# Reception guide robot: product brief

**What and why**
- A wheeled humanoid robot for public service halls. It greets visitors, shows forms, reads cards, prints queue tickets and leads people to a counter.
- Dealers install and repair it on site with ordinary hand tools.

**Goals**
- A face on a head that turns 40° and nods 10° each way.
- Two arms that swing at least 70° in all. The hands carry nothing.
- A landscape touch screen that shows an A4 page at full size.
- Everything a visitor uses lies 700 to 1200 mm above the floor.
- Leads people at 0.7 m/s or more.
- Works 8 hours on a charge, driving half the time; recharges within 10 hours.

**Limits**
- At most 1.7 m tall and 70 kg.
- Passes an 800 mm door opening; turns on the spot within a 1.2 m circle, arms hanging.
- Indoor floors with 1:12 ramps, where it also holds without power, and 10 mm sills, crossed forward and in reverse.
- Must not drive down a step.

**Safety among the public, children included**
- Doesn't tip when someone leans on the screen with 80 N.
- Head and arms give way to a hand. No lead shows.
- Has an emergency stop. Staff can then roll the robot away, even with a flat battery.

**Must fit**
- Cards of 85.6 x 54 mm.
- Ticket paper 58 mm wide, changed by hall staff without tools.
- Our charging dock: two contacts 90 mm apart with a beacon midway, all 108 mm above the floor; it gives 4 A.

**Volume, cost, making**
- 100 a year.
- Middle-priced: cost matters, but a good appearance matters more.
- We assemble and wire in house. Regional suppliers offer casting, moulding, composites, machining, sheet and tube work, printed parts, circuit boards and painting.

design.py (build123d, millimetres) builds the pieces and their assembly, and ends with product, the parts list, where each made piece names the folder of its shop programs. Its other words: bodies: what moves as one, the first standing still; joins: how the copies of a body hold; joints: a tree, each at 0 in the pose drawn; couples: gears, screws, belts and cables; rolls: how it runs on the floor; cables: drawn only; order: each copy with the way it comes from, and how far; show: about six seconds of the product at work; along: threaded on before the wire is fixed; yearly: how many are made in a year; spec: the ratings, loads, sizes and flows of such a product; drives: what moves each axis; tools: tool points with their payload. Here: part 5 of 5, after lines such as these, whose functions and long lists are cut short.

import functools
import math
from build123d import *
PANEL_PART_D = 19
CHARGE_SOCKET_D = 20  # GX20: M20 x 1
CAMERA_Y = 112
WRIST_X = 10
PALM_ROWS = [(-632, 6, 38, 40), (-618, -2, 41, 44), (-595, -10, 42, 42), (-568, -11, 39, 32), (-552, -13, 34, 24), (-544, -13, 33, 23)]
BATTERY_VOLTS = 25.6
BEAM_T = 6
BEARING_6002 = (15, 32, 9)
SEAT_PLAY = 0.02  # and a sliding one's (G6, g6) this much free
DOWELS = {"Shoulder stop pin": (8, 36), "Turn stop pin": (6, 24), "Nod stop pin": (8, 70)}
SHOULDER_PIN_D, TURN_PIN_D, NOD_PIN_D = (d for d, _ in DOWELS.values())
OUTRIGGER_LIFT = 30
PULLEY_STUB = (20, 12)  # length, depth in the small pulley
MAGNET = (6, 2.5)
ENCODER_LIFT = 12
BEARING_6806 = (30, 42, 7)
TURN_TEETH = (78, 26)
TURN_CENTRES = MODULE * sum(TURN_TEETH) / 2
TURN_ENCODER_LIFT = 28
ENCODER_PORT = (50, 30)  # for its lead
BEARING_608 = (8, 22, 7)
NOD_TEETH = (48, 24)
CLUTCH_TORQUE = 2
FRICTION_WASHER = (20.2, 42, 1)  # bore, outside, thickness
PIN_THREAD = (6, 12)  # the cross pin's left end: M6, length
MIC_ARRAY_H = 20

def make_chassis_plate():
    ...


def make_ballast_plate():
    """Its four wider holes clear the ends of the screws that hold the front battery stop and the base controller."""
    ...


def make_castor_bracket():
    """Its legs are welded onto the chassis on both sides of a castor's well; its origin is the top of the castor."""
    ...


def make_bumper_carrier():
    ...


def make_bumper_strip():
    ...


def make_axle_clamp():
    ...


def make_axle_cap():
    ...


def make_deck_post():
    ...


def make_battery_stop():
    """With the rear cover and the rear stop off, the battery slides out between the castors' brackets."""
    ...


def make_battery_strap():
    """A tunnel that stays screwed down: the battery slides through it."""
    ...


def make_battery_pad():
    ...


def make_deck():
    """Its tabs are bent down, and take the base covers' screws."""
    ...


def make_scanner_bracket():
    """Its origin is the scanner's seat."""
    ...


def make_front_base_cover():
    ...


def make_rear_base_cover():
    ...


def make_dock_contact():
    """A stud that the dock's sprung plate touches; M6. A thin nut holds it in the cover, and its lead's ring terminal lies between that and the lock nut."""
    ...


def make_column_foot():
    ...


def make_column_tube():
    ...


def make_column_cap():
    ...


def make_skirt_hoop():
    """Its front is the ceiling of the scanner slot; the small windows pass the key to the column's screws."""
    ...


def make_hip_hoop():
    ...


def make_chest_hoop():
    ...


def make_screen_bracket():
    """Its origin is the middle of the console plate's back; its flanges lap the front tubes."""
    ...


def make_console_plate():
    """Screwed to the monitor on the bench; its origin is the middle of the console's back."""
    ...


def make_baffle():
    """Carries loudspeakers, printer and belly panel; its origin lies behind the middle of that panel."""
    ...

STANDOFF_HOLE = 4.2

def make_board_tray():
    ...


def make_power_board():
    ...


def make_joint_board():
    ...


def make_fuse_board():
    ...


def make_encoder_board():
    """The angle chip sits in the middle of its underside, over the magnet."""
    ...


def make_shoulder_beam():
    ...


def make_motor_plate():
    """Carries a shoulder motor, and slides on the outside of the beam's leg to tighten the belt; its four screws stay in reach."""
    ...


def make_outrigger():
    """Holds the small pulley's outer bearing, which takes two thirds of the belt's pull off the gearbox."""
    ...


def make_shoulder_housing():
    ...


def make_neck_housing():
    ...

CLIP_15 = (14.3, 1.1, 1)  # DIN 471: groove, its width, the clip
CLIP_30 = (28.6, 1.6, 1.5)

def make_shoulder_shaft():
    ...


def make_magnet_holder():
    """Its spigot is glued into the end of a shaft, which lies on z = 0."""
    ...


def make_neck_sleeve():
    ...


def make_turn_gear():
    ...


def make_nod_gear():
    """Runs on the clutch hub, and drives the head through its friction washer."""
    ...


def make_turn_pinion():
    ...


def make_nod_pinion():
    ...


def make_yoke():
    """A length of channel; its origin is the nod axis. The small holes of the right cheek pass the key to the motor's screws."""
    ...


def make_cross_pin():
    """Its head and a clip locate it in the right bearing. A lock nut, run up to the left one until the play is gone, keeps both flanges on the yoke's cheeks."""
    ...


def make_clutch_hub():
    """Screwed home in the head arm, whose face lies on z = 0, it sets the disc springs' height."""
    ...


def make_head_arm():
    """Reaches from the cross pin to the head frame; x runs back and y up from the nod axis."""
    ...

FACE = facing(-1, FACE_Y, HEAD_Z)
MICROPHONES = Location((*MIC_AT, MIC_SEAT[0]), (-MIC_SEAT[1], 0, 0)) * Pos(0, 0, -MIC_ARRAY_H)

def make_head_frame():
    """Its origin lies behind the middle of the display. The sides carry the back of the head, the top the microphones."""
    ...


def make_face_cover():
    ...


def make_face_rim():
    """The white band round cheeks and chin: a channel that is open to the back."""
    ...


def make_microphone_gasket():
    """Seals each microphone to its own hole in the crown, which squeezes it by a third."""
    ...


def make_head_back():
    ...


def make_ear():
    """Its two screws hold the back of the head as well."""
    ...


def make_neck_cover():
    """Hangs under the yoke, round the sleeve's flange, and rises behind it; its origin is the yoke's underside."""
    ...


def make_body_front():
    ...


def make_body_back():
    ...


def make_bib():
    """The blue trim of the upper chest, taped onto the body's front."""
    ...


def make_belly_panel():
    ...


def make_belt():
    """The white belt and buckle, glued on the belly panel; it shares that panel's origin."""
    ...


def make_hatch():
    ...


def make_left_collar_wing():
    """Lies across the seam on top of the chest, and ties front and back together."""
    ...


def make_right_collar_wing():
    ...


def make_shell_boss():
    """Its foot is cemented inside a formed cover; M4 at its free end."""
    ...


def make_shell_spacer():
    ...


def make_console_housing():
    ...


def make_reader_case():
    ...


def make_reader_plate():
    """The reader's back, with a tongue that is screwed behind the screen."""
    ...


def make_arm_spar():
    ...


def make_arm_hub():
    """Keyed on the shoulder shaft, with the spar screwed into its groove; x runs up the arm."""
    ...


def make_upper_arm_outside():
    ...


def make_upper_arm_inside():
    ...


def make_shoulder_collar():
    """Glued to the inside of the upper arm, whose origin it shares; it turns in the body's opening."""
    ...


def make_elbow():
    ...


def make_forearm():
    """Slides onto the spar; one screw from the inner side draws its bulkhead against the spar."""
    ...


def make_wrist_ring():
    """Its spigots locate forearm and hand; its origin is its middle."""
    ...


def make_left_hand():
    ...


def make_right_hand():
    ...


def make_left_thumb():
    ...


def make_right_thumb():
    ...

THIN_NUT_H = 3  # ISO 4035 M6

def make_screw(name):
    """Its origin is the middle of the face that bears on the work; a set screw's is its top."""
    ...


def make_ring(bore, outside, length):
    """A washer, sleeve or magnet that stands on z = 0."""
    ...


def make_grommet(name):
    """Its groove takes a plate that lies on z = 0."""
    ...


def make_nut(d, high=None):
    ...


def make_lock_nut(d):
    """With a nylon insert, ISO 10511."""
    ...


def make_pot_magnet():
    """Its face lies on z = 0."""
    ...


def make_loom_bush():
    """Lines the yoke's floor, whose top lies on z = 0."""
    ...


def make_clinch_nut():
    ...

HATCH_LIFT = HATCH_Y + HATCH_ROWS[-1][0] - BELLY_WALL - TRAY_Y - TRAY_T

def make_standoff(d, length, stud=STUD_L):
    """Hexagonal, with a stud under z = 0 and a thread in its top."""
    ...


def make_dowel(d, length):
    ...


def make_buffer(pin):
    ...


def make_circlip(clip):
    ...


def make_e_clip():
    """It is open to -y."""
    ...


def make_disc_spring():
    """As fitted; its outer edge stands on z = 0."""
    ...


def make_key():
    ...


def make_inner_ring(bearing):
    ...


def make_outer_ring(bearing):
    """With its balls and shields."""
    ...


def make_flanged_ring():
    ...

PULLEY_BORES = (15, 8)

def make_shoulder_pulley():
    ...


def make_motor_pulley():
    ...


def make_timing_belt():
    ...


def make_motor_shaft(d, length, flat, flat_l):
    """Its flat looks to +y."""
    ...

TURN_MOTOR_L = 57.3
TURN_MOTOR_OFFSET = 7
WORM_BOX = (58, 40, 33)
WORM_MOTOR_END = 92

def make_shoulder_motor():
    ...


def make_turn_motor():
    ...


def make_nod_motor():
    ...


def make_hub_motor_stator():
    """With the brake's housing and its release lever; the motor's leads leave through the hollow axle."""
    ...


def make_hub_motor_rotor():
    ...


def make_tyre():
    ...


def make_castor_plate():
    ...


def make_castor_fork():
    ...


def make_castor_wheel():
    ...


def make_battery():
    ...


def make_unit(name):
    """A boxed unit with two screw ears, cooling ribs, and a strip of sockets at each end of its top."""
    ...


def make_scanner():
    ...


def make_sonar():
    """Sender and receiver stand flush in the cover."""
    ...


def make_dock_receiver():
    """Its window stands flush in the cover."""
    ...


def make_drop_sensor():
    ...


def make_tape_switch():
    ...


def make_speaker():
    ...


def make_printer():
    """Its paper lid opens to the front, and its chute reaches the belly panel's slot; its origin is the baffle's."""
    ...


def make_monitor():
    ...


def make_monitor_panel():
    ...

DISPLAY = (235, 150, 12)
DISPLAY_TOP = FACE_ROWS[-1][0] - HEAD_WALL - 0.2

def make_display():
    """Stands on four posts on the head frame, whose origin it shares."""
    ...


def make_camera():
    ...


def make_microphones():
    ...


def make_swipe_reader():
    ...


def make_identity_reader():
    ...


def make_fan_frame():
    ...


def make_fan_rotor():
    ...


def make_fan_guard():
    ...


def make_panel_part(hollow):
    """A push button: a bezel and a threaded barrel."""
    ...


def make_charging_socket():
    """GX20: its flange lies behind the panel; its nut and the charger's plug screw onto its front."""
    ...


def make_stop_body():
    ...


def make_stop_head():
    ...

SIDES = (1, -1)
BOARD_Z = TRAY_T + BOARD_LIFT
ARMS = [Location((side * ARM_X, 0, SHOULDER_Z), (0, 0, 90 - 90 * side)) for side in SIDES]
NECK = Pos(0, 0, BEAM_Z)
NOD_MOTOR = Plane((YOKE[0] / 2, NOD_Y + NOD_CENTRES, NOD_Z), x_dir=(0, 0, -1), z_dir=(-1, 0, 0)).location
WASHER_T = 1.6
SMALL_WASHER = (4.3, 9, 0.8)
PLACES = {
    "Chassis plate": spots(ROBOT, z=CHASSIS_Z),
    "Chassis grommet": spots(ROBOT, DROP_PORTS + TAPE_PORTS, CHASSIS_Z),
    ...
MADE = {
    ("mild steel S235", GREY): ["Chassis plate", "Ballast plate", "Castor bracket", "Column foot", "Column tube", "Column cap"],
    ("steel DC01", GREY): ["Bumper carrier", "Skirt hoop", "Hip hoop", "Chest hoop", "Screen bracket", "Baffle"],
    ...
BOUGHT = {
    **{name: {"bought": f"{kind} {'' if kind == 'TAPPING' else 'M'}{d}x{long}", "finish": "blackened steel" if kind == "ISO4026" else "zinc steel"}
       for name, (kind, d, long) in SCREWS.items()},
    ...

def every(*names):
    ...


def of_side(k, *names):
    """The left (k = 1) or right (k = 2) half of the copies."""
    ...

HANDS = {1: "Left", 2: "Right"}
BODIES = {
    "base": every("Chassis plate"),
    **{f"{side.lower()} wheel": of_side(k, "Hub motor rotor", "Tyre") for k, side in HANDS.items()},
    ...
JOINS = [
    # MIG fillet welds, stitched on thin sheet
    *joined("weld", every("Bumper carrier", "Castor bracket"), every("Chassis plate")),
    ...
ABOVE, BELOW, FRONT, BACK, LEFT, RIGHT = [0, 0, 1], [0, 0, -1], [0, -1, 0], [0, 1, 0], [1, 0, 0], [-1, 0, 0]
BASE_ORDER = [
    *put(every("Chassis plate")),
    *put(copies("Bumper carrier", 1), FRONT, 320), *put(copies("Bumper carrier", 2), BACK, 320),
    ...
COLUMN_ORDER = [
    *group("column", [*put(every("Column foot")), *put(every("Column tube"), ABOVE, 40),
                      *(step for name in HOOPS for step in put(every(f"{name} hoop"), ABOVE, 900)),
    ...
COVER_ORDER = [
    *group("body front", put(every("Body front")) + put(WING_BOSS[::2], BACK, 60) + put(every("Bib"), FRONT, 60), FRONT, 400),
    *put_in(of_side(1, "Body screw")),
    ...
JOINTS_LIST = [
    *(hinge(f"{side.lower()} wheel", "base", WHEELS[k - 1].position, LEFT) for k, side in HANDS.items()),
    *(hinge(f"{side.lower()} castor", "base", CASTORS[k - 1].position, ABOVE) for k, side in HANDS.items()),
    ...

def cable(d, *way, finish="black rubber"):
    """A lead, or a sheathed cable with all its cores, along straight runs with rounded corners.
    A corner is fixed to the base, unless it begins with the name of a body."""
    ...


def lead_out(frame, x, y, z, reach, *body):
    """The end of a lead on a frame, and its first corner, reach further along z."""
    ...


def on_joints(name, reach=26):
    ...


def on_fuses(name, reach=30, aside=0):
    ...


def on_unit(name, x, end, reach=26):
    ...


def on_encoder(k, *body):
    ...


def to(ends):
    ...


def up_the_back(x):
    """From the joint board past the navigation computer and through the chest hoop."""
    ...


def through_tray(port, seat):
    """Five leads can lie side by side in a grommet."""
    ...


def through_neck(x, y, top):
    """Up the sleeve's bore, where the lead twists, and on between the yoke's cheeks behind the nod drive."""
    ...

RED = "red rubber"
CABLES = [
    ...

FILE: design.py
    *(cable(2.5, *on_joints(f"{HANDS[k].lower()} encoder", 28), *up_the_back(side * 72), (side * 54, 70, 1020), *to(on_encoder(k - 1))) for k, side in zip(HANDS, SIDES)),
    cable(3, *on_joints("turn motor", 22), *up_the_back(78), (10, 62, 1000), *to(lead_out(NECK, 0, TURN_CENTRES + TURN_MOTOR_OFFSET, -TURN_MOTOR_L - 5, -24))),
    cable(2.5, *on_joints("turn encoder", 31), *up_the_back(84), (62, 80, 960), *lead_out(NECK, *ENCODER_PORT, -90, 143), *to(on_encoder(2))),
    cable(3, *on_joints("nod motor", 22), *up_the_back(-78), (-30, 60, 980), *through_neck(2.5, 6, 1416),
          *to([("neck", *(NOD_MOTOR * Pos(-WORM_MOTOR_END - rise, 0, -WORM_BOX[2] / 2)).position) for rise in (5, 28)])),
    cable(2.5, *on_joints("nod encoder", 34), *up_the_back(-90), (-36, 60, 980), *through_neck(-2.5, 6, 1360), ("neck", -68, -30, 1360), *to(on_encoder(3, "neck"))),
    *(cable(d, *start, (2 * x, -30, 1005), *through_neck(x, y, 1384), *to(lead_out(FACE.location, socket, 20, DISPLAY_TOP - DISPLAY[2], -60, "head")), finish=finish)
      for start, d, x, y, socket, finish in ((on_unit("Chest computer", 0, 1, 76), 4, -4, -3, -52, "black rubber"),
                                             (on_fuses("face display") + through_tray(1, 4) + [(-20, -26, 900)], 3, -6.5, 2, -70, RED))),
    cable(3, *on_unit("Chest computer", 8, 1, 76), (2, -30, 1005), *through_neck(1, -5, 1414), *to(lead_out(FACE.location, 0, CAMERA_Y - 4, 0, -40, "head"))),
    cable(3, *on_unit("Chest computer", -8, 1, 76), (8, -30, 1005), *through_neck(6, 0, 1424), *to(lead_out(MICROPHONES, 0, 26, MIC_ARRAY_H - 6, -50, "head"))),
]

if __name__ == "__main__":
    assembly = Compound(children=[
        *[place * make_chassis_plate() for place in PLACES["Chassis plate"]],  # Chassis plate
        *[place * make_grommet("Chassis grommet") for place in PLACES["Chassis grommet"]],  # Chassis grommet
        *[place * make_ballast_plate() for place in PLACES["Ballast plate"]],  # Ballast plate
        *[place * make_screw("Ballast screw, thread lock") for place in PLACES["Ballast screw, thread lock"]],  # Ballast screw, thread lock
        *[place * make_bumper_carrier() for place in PLACES["Bumper carrier"]],  # Bumper carrier
        *[place * make_tape_switch() for place in PLACES["Tape switch"]],  # Tape switch
        *[place * make_bumper_strip() for place in PLACES["Bumper strip"]],  # Bumper strip
        *[place * make_axle_clamp() for place in PLACES["Axle clamp"]],  # Axle clamp
        *[place * make_axle_cap() for place in PLACES["Axle cap"]],  # Axle cap
        *[place * make_screw("Axle screw") for place in PLACES["Axle screw"]],  # Axle screw
        *[place * make_hub_motor_stator() for place in PLACES["Hub motor stator"]],  # Hub motor stator
        *[place * make_hub_motor_rotor() for place in PLACES["Hub motor rotor"]],  # Hub motor rotor
        *[place * make_tyre() for place in PLACES["Tyre"]],  # Tyre
        *[place * make_castor_bracket() for place in PLACES["Castor bracket"]],  # Castor bracket
        *[place * make_castor_plate() for place in PLACES["Castor plate"]],  # Castor plate
        *[place * make_castor_fork() for place in PLACES["Castor fork"]],  # Castor fork
        *[place * make_castor_wheel() for place in PLACES["Castor wheel"]],  # Castor wheel
        *[place * make_screw("Castor screw") for place in PLACES["Castor screw"]],  # Castor screw
        *[place * make_lock_nut(8) for place in PLACES["Castor nut"]],  # Castor nut
        *[place * make_drop_sensor() for place in PLACES["Drop sensor"]],  # Drop sensor
        *[place * make_screw("Drop sensor screw") for place in PLACES["Drop sensor screw"]],  # Drop sensor screw
        *[place * make_screw("Floor sensor screw") for place in PLACES["Floor sensor screw"]],  # Floor sensor screw
        *[place * make_unit("Wheel driver") for place in PLACES["Wheel driver"]],  # Wheel driver
        *[place * make_unit("Base controller") for place in PLACES["Base controller"]],  # Base controller
        *[place * make_unit("Navigation computer") for place in PLACES["Navigation computer"]],  # Navigation computer
        *[place * make_unit("Chest computer") for place in PLACES["Chest computer"]],  # Chest computer
        *[place * make_unit("Converter 12 V") for place in PLACES["Converter 12 V"]],  # Converter 12 V
        *[place * make_unit("Converter 5 V") for place in PLACES["Converter 5 V"]],  # Converter 5 V
        *[place * make_unit("Amplifier") for place in PLACES["Amplifier"]],  # Amplifier
        *[place * make_screw("Driver screw, thread lock") for place in PLACES["Driver screw, thread lock"]],  # Driver screw, thread lock
        *[place * make_battery_stop() for place in PLACES["Battery stop"]],  # Battery stop
        *[place * make_battery() for place in PLACES["Battery"]],  # Battery
        *[place * make_battery_pad() for place in PLACES["Battery pad"]],  # Battery pad
        *[place * make_battery_strap() for place in PLACES["Battery strap"]],  # Battery strap
        *[place * make_screw("Battery screw") for place in PLACES["Battery screw"]],  # Battery screw
        *[place * make_deck_post() for place in PLACES["Deck post"]],  # Deck post
        *[place * make_screw("Post screw") for place in PLACES["Post screw"]],  # Post screw
        *[place * make_deck() for place in PLACES["Deck"]],  # Deck
        *[place * make_scanner_bracket() for place in PLACES["Scanner bracket"]],  # Scanner bracket
        *[place * make_scanner() for place in PLACES["Laser scanner"]],  # Laser scanner
        *[place * make_screw("Scanner screw") for place in PLACES["Scanner screw"]],  # Scanner screw
        *[place * make_screw("Scanner bracket screw") for place in PLACES["Scanner bracket screw"]],  # Scanner bracket screw
        *[place * make_front_base_cover() for place in PLACES["Front base cover"]],  # Front base cover
        *[place * make_rear_base_cover() for place in PLACES["Rear base cover"]],  # Rear base cover
        *[place * make_screw("Base cover screw") for place in PLACES["Base cover screw"]],  # Base cover screw
        *[place * make_sonar() for place in PLACES["Ultrasonic sensor"]],  # Ultrasonic sensor
        *[place * make_dock_receiver() for place in PLACES["Dock receiver"]],  # Dock receiver
        *[place * make_dock_contact() for place in PLACES["Dock contact"]],  # Dock contact
        *[place * make_ring(6.4, 12, WASHER_T) for place in PLACES["Dock washer"]],  # Dock washer
        *[place * make_nut(6, THIN_NUT_H) for place in PLACES["Dock thin nut"]],  # Dock thin nut
        *[place * make_lock_nut(6) for place in PLACES["Dock nut"]],  # Dock nut
        *[place * make_column_foot() for place in PLACES["Column foot"]],  # Column foot
        *[place * make_column_tube() for place in PLACES["Column tube"]],  # Column tube
        *[place * make_column_cap() for place in PLACES["Column cap"]],  # Column cap
        *[place * make_screw("Column screw") for place in PLACES["Column screw"]],  # Column screw
        *[place * make_skirt_hoop() for place in PLACES["Skirt hoop"]],  # Skirt hoop
        *[place * make_hip_hoop() for place in PLACES["Hip hoop"]],  # Hip hoop
        *[place * make_chest_hoop() for place in PLACES["Chest hoop"]],  # Chest hoop
        *[place * make_clinch_nut() for place in PLACES["Hoop nut"]],  # Hoop nut
        *[place * make_screen_bracket() for place in PLACES["Screen bracket"]],  # Screen bracket
        *[place * make_screw("Hanger screw, thread lock") for place in PLACES["Hanger screw, thread lock"]],  # Hanger screw, thread lock
        *[place * make_clinch_nut() for place in PLACES["Bracket nut"]],  # Bracket nut
        *[place * make_baffle() for place in PLACES["Baffle"]],  # Baffle
        *[place * make_speaker() for place in PLACES["Loudspeaker"]],  # Loudspeaker
        *[place * make_screw("Speaker screw") for place in PLACES["Speaker screw"]],  # Speaker screw
        *[place * make_printer() for place in PLACES["Ticket printer"]],  # Ticket printer
        *[place * make_screw("Printer screw") for place in PLACES["Printer screw"]],  # Printer screw
        *[place * make_belly_panel() for place in PLACES["Belly panel"]],  # Belly panel
        *[place * make_belt() for place in PLACES["Belt"]],  # Belt
        *[place * make_pot_magnet() for place in PLACES["Belly magnet"]],  # Belly magnet
        *[place * make_board_tray() for place in PLACES["Board tray"]],  # Board tray
        *[place * make_grommet("Tray grommet") for place in PLACES["Tray grommet"]],  # Tray grommet
        *[place * make_screw("Tray screw") for place in PLACES["Tray screw"]],  # Tray screw
        *[place * make_screw("Unit screw") for place in PLACES["Unit screw"]],  # Unit screw
        *[place * make_ring(3, STANDOFF_HOLE, BOARD_Z) for place in PLACES["Board standoff"]],  # Board standoff
        *[place * make_power_board() for place in PLACES["Power board"]],  # Power board
        *[place * make_joint_board() for place in PLACES["Joint board"]],  # Joint board
        *[place * make_fuse_board() for place in PLACES["Fuse board"]],  # Fuse board
        *[place * make_screw("Board screw") for place in PLACES["Board screw"]],  # Board screw
        *[place * make_standoff(4, HATCH_LIFT) for place in PLACES["Hatch standoff"]],  # Hatch standoff
        *[place * make_shoulder_beam() for place in PLACES["Shoulder beam"]],  # Shoulder beam
        *[place * make_grommet("Beam grommet") for place in PLACES["Beam grommet"]],  # Beam grommet
        *[place * make_screw("Beam screw") for place in PLACES["Beam screw"]],  # Beam screw
        *[place * make_shoulder_housing() for place in PLACES["Shoulder housing"]],  # Shoulder housing
        *[place * make_screw("Shoulder housing screw") for place in PLACES["Shoulder housing screw"]],  # Shoulder housing screw
        *[place * make_outer_ring(BEARING_6002) for place in PLACES["Shoulder bearing outer ring"]],  # Shoulder bearing outer ring
        *[place * make_inner_ring(BEARING_6002) for place in PLACES["Shoulder bearing inner ring"]],  # Shoulder bearing inner ring
        *[place * make_shoulder_shaft() for place in PLACES["Shoulder shaft"]],  # Shoulder shaft
        *[place * make_circlip(CLIP_15) for place in PLACES["Shoulder circlip"]],  # Shoulder circlip
        *[place * make_key() for place in PLACES["Shoulder key"]],  # Shoulder key
        *[place * make_shoulder_pulley() for place in PLACES["Shoulder pulley"]],  # Shoulder pulley
        *[place * make_screw("Pulley set screw") for place in PLACES["Pulley set screw"]],  # Pulley set screw
        *[place * make_dowel(*DOWELS["Shoulder stop pin"]) for place in PLACES["Shoulder stop pin"]],  # Shoulder stop pin
        *[place * make_buffer(SHOULDER_PIN_D) for place in PLACES["Shoulder buffer"]],  # Shoulder buffer
        *[place * make_buffer(TURN_PIN_D) for place in PLACES["Turn buffer"]],  # Turn buffer
        *[place * make_shoulder_motor() for place in PLACES["Shoulder motor"]],  # Shoulder motor
        *[place * make_motor_shaft(8, 20, 7, 14) for place in PLACES["Shoulder motor shaft"]],  # Shoulder motor shaft
        *[place * make_screw("Shoulder motor screw") for place in PLACES["Shoulder motor screw"]],  # Shoulder motor screw
        *[place * make_motor_plate() for place in PLACES["Motor plate"]],  # Motor plate
        *[place * make_ring(*SMALL_WASHER) for place in PLACES["Motor plate washer"]],  # Motor plate washer
        *[place * make_screw("Motor plate screw") for place in PLACES["Motor plate screw"]],  # Motor plate screw
        *[place * make_motor_pulley() for place in PLACES["Motor pulley"]],  # Motor pulley
        *[place * make_screw("Motor pulley set screw") for place in PLACES["Motor pulley set screw"]],  # Motor pulley set screw
        *[place * make_dowel(PULLEY_BORES[1] - SEAT_PLAY, PULLEY_STUB[0]) for place in PLACES["Pulley stub"]],  # Pulley stub
        *[place * make_standoff(4, OUTRIGGER_LIFT, BEAM_T - 1) for place in PLACES["Outrigger standoff"]],  # Outrigger standoff
        *[place * make_outrigger() for place in PLACES["Outrigger"]],  # Outrigger
        *[place * make_screw("Outrigger screw") for place in PLACES["Outrigger screw"]],  # Outrigger screw
        *[place * make_flanged_ring() for place in PLACES["Outrigger bearing outer ring"]],  # Outrigger bearing outer ring
        *[place * make_inner_ring(BEARING_608) for place in PLACES["Outrigger bearing inner ring"]],  # Outrigger bearing inner ring
        *[place * make_timing_belt() for place in PLACES["Timing belt"]],  # Timing belt
        *[place * make_magnet_holder() for place in PLACES["Magnet holder"]],  # Magnet holder
        *[place * make_ring(0, *MAGNET) for place in PLACES["Encoder magnet"]],  # Encoder magnet
        *[place * make_standoff(3, ENCODER_LIFT) for place in PLACES["Encoder standoff"]],  # Encoder standoff
        *[place * make_standoff(3, TURN_ENCODER_LIFT) for place in PLACES["Long encoder standoff"]],  # Long encoder standoff
        *[place * make_encoder_board() for place in PLACES["Encoder board"]],  # Encoder board
        *[place * make_screw("Encoder screw") for place in PLACES["Encoder screw"]],  # Encoder screw
        *[place * make_neck_housing() for place in PLACES["Neck housing"]],  # Neck housing
        *[place * make_screw("Neck housing screw") for place in PLACES["Neck housing screw"]],  # Neck housing screw
        *[place * make_outer_ring(BEARING_6806) for place in PLACES["Neck bearing outer ring"]],  # Neck bearing outer ring
        *[place * make_inner_ring(BEARING_6806) for place in PLACES["Neck bearing inner ring"]],  # Neck bearing inner ring
        *[place * make_neck_sleeve() for place in PLACES["Neck sleeve"]],  # Neck sleeve
        *[place * make_circlip(CLIP_30) for place in PLACES["Neck circlip"]],  # Neck circlip
        *[place * make_turn_gear() for place in PLACES["Turn gear"]],  # Turn gear
        *[place * make_screw("Turn gear set screw") for place in PLACES["Turn gear set screw"]],  # Turn gear set screw
        *[place * make_dowel(*DOWELS["Turn stop pin"]) for place in PLACES["Turn stop pin"]],  # Turn stop pin
        *[place * make_turn_motor() for place in PLACES["Turn motor"]],  # Turn motor
        *[place * make_motor_shaft(6, 21, 5.5, 12) for place in PLACES["Turn motor shaft"]],  # Turn motor shaft
        *[place * make_screw("Turn motor screw") for place in PLACES["Turn motor screw"]],  # Turn motor screw
        *[place * make_turn_pinion() for place in PLACES["Turn pinion"]],  # Turn pinion
        *[place * make_screw("Pinion set screw") for place in PLACES["Pinion set screw"]],  # Pinion set screw
        *[place * make_neck_cover() for place in PLACES["Neck cover"]],  # Neck cover
        *[place * make_screw("Neck cover screw") for place in PLACES["Neck cover screw"]],  # Neck cover screw
        *[place * make_yoke() for place in PLACES["Yoke"]],  # Yoke
        *[place * make_loom_bush() for place in PLACES["Loom bush"]],  # Loom bush
        *[place * make_screw("Yoke screw") for place in PLACES["Yoke screw"]],  # Yoke screw
        *[place * make_nod_motor() for place in PLACES["Nod motor"]],  # Nod motor
        *[place * make_motor_shaft(8, 25, 7, 19) for place in PLACES["Nod motor shaft"]],  # Nod motor shaft
        *[place * make_screw("Nod motor screw") for place in PLACES["Nod motor screw"]],  # Nod motor screw
        *[place * make_nod_pinion() for place in PLACES["Nod pinion"]],  # Nod pinion
        *[place * make_flanged_ring() for place in PLACES["Nod bearing outer ring"]],  # Nod bearing outer ring
        *[place * make_inner_ring(BEARING_608) for place in PLACES["Nod bearing inner ring"]],  # Nod bearing inner ring
        *[place * make_cross_pin() for place in PLACES["Cross pin"]],  # Cross pin
        *[place * make_e_clip() for place in PLACES["Cross pin clip"]],  # Cross pin clip
        *[place * make_ring(6.4, 12, WASHER_T) for place in PLACES["Cross pin washer"]],  # Cross pin washer
        *[place * make_lock_nut(PIN_THREAD[0]) for place in PLACES["Cross pin nut"]],  # Cross pin nut
        *[place * make_head_arm() for place in PLACES["Head arm"]],  # Head arm
        *[place * make_screw("Head arm set screw") for place in PLACES["Head arm set screw"]],  # Head arm set screw
        *[place * make_nod_gear() for place in PLACES["Nod gear"]],  # Nod gear
        *[place * make_ring(*FRICTION_WASHER) for place in PLACES["Friction washer"]],  # Friction washer
        *[place * make_disc_spring() for place in PLACES["Clutch spring"]],  # Clutch spring
        *[place * make_clutch_hub() for place in PLACES["Clutch hub"]],  # Clutch hub
        *[place * make_screw("Clutch screw") for place in PLACES["Clutch screw"]],  # Clutch screw
        *[place * make_dowel(*DOWELS["Nod stop pin"]) for place in PLACES["Nod stop pin"]],  # Nod stop pin
        *[place * make_buffer(NOD_PIN_D) for place in PLACES["Nod buffer"]],  # Nod buffer
        *[place * make_head_frame() for place in PLACES["Head frame"]],  # Head frame
        *[place * make_screw("Head frame screw, thread lock") for place in PLACES["Head frame screw, thread lock"]],  # Head frame screw, thread lock
        *[place * make_display() for place in PLACES["Face display"]],  # Face display
        *[place * make_screw("Display screw") for place in PLACES["Display screw"]],  # Display screw
        *[place * make_camera() for place in PLACES["Camera"]],  # Camera
        *[place * make_microphones() for place in PLACES["Microphone array"]],  # Microphone array
        *[place * make_microphone_gasket() for place in PLACES["Microphone gasket"]],  # Microphone gasket
        *[place * make_screw("Sensor screw") for place in PLACES["Sensor screw"]],  # Sensor screw
        *[place * make_face_cover() for place in PLACES["Face cover"]],  # Face cover
        *[place * make_screw("Face screw") for place in PLACES["Face screw"]],  # Face screw
        *[place * make_face_rim() for place in PLACES["Face rim"]],  # Face rim
        *[place * make_screw("Rim screw") for place in PLACES["Rim screw"]],  # Rim screw
        *[place * make_head_back() for place in PLACES["Head back"]],  # Head back
        *[place * make_screw("Head back screw") for place in PLACES["Head back screw"]],  # Head back screw
        *[place * make_ear() for place in PLACES["Ear"]],  # Ear
        *[place * make_body_front() for place in PLACES["Body front"]],  # Body front
        *[place * make_body_back() for place in PLACES["Body back"]],  # Body back
        *[place * make_bib() for place in PLACES["Bib"]],  # Bib
        *[place * make_screw("Body screw") for place in PLACES["Body screw"]],  # Body screw
        *[place * make_left_collar_wing() for place in PLACES["Left collar wing"]],  # Left collar wing
        *[place * make_right_collar_wing() for place in PLACES["Right collar wing"]],  # Right collar wing
        *[place * make_screw("Wing screw") for place in PLACES["Wing screw"]],  # Wing screw
        *[place * make_shell_boss() for place in PLACES["Shell boss"]],  # Shell boss
        *[place * make_hatch() for place in PLACES["Hatch"]],  # Hatch
        *[place * make_screw("Hatch screw") for place in PLACES["Hatch screw"]],  # Hatch screw
        *[place * make_fan_frame() for place in PLACES["Fan frame"]],  # Fan frame
        *[place * make_fan_rotor() for place in PLACES["Fan rotor"]],  # Fan rotor
        *[place * make_fan_guard() for place in PLACES["Fan guard"]],  # Fan guard
        *[place * make_screw("Fan screw") for place in PLACES["Fan screw"]],  # Fan screw
        *[place * make_lock_nut(4) for place in PLACES["Fan nut"]],  # Fan nut
        *[place * make_panel_part(0.5) for place in PLACES["Power button"]],  # Power button
        *[place * make_charging_socket() for place in PLACES["Charging socket"]],  # Charging socket
        *[place * make_nut(CHARGE_SOCKET_D) for place in PLACES["Charging socket nut"]],  # Charging socket nut
        *[place * make_panel_part(0.5) for place in PLACES["Brake release button"]],  # Brake release button
        *[place * make_nut(PANEL_PART_D) for place in PLACES["Panel nut"]],  # Panel nut
        *[place * make_stop_body() for place in PLACES["Emergency stop body"]],  # Emergency stop body
        *[place * make_stop_head() for place in PLACES["Emergency stop head"]],  # Emergency stop head
        *[place * make_nut(22) for place in PLACES["Emergency stop nut"]],  # Emergency stop nut
        *[place * make_console_housing() for place in PLACES["Console housing"]],  # Console housing
        *[place * make_monitor() for place in PLACES["Touch screen"]],  # Touch screen
        *[place * make_monitor_panel() for place in PLACES["Touch screen panel"]],  # Touch screen panel
        *[place * make_reader_case() for place in PLACES["Reader case"]],  # Reader case
        *[place * make_console_plate() for place in PLACES["Console plate"]],  # Console plate
        *[place * make_screw("Console screw") for place in PLACES["Console screw"]],  # Console screw
        *[place * make_screw("Console lock screw") for place in PLACES["Console lock screw"]],  # Console lock screw

        *[place * make_reader_plate() for place in PLACES["Reader plate"]],  # Reader plate
        *[place * make_screw("Reader plate screw") for place in PLACES["Reader plate screw"]],  # Reader plate screw
        *[place * make_swipe_reader() for place in PLACES["Swipe reader"]],  # Swipe reader
        *[place * make_identity_reader() for place in PLACES["Identity card reader"]],  # Identity card reader
        *[place * make_screw("Reader screw") for place in PLACES["Reader screw"]],  # Reader screw
        *[place * make_screw("Reader case screw") for place in PLACES["Reader case screw"]],  # Reader case screw
        *[place * make_arm_spar() for place in PLACES["Arm spar"]],  # Arm spar
        *[place * make_arm_hub() for place in PLACES["Arm hub"]],  # Arm hub
        *[place * make_screw("Spar screw") for place in PLACES["Spar screw"]],  # Spar screw
        *[place * make_upper_arm_outside() for place in PLACES["Upper arm outside"]],  # Upper arm outside
        *[place * make_upper_arm_inside() for place in PLACES["Upper arm inside"]],  # Upper arm inside
        *[place * make_shoulder_collar() for place in PLACES["Shoulder collar"]],  # Shoulder collar
        *[place * make_shell_spacer() for place in PLACES["Shell spacer"]],  # Shell spacer
        *[place * make_screw("Arm screw") for place in PLACES["Arm screw"]],  # Arm screw
        *[place * make_elbow() for place in PLACES["Elbow"]],  # Elbow
        *[place * make_forearm() for place in PLACES["Forearm"]],  # Forearm
        *[place * make_screw("Forearm screw") for place in PLACES["Forearm screw"]],  # Forearm screw
        *[place * make_wrist_ring() for place in PLACES["Wrist ring"]],  # Wrist ring
        *[place * make_left_hand() for place in PLACES["Left hand"]],  # Left hand
        *[place * make_right_hand() for place in PLACES["Right hand"]],  # Right hand
        *[place * make_left_thumb() for place in PLACES["Left thumb"]],  # Left thumb
        *[place * make_right_thumb() for place in PLACES["Right thumb"]],  # Right thumb
    ])

product = {
    "name": "Reception guide robot",
    "yearly": 100,
    "pieces": {**{name: {"folder": name.lower().replace(" ", "_"), "material": material, "finish": finish}
                  for (material, finish), names in MADE.items() for name in names}, **BOUGHT},
    "bodies": BODIES,
    "joins": JOINS,
    "joints": JOINTS_LIST,
    "couples": [{"follows": "turn pinion", "drive": "head turn", "ratio": -TURN_TEETH[0] / TURN_TEETH[1], "between": ["Turn pinion-1", "Turn gear-1"]},
                {"follows": "nod pinion", "drive": "head nod", "ratio": -NOD_TEETH[0] / NOD_TEETH[1], "between": ["Nod pinion-1", "Nod gear-1"]},
                *({"follows": f"{side.lower()} motor pulley", "drive": f"{side.lower()} shoulder", "between": of_side(k, "Motor pulley", "Shoulder pulley"),
                   "belt": f"Timing belt-{k}"} for k, side in HANDS.items())],
    "rolls": {"along": FRONT, "wheels": [[f"{side.lower()} {joint}", f"{name}-{k}"] for joint, name in (("wheel", "Tyre"), ("castor wheel", "Castor wheel")) for k, side in HANDS.items()]},
    "drives": [*({"joint": f"{side.lower()} wheel", "by": of_side(k, "Hub motor stator", "Hub motor rotor"), "rated": 4, "peak": 10, "speed": 540, "brake": True}
                 for k, side in HANDS.items()),
               {"joint": "head turn", "by": every("Turn motor", "Turn motor shaft"), "rated": 1.8, "peak": 3, "speed": 60},
               {"joint": "head nod", "by": every("Nod motor", "Nod motor shaft"), "rated": CLUTCH_TORQUE, "peak": CLUTCH_TORQUE, "speed": 30},
               *({"joint": f"{side.lower()} shoulder", "by": of_side(k, "Shoulder motor", "Shoulder motor shaft"), "rated": 6, "peak": 9, "speed": 45} for k, side in HANDS.items())],
    # The hands only point, and carry nothing.
    "tools": [{"on": f"{side} hand-1", "at": list((ARMS[k - 1] * Pos(WRIST_X + 10, 0, PALM_ROWS[0][0])).position), "payload_kg": 0} for k, side in HANDS.items()],
    "cables": CABLES,
    "order": BASE_ORDER + COLUMN_ORDER + COVER_ORDER,
    "show": [{"move": {"roll": 500}, "seconds": 1.5},
             {"move": {"head nod": 14, "left shoulder": 15, "right shoulder": 15}, "seconds": 0.8},
             {"move": {"head nod": -5, "head turn": -40, "left shoulder": -20, "right shoulder": 25}, "seconds": 1},
             {"move": {"head nod": 8, "head turn": 40, "left shoulder": 25, "right shoulder": -40}, "seconds": 1.5},
             {"move": {"roll": 0, "head nod": 0, "head turn": 0, "left shoulder": 0, "right shoulder": 0}, "seconds": 1.5}],
    "spec": {"grams": 68000, "volts": BATTERY_VOLTS, "watts": 80, "run_hours": 8},
}
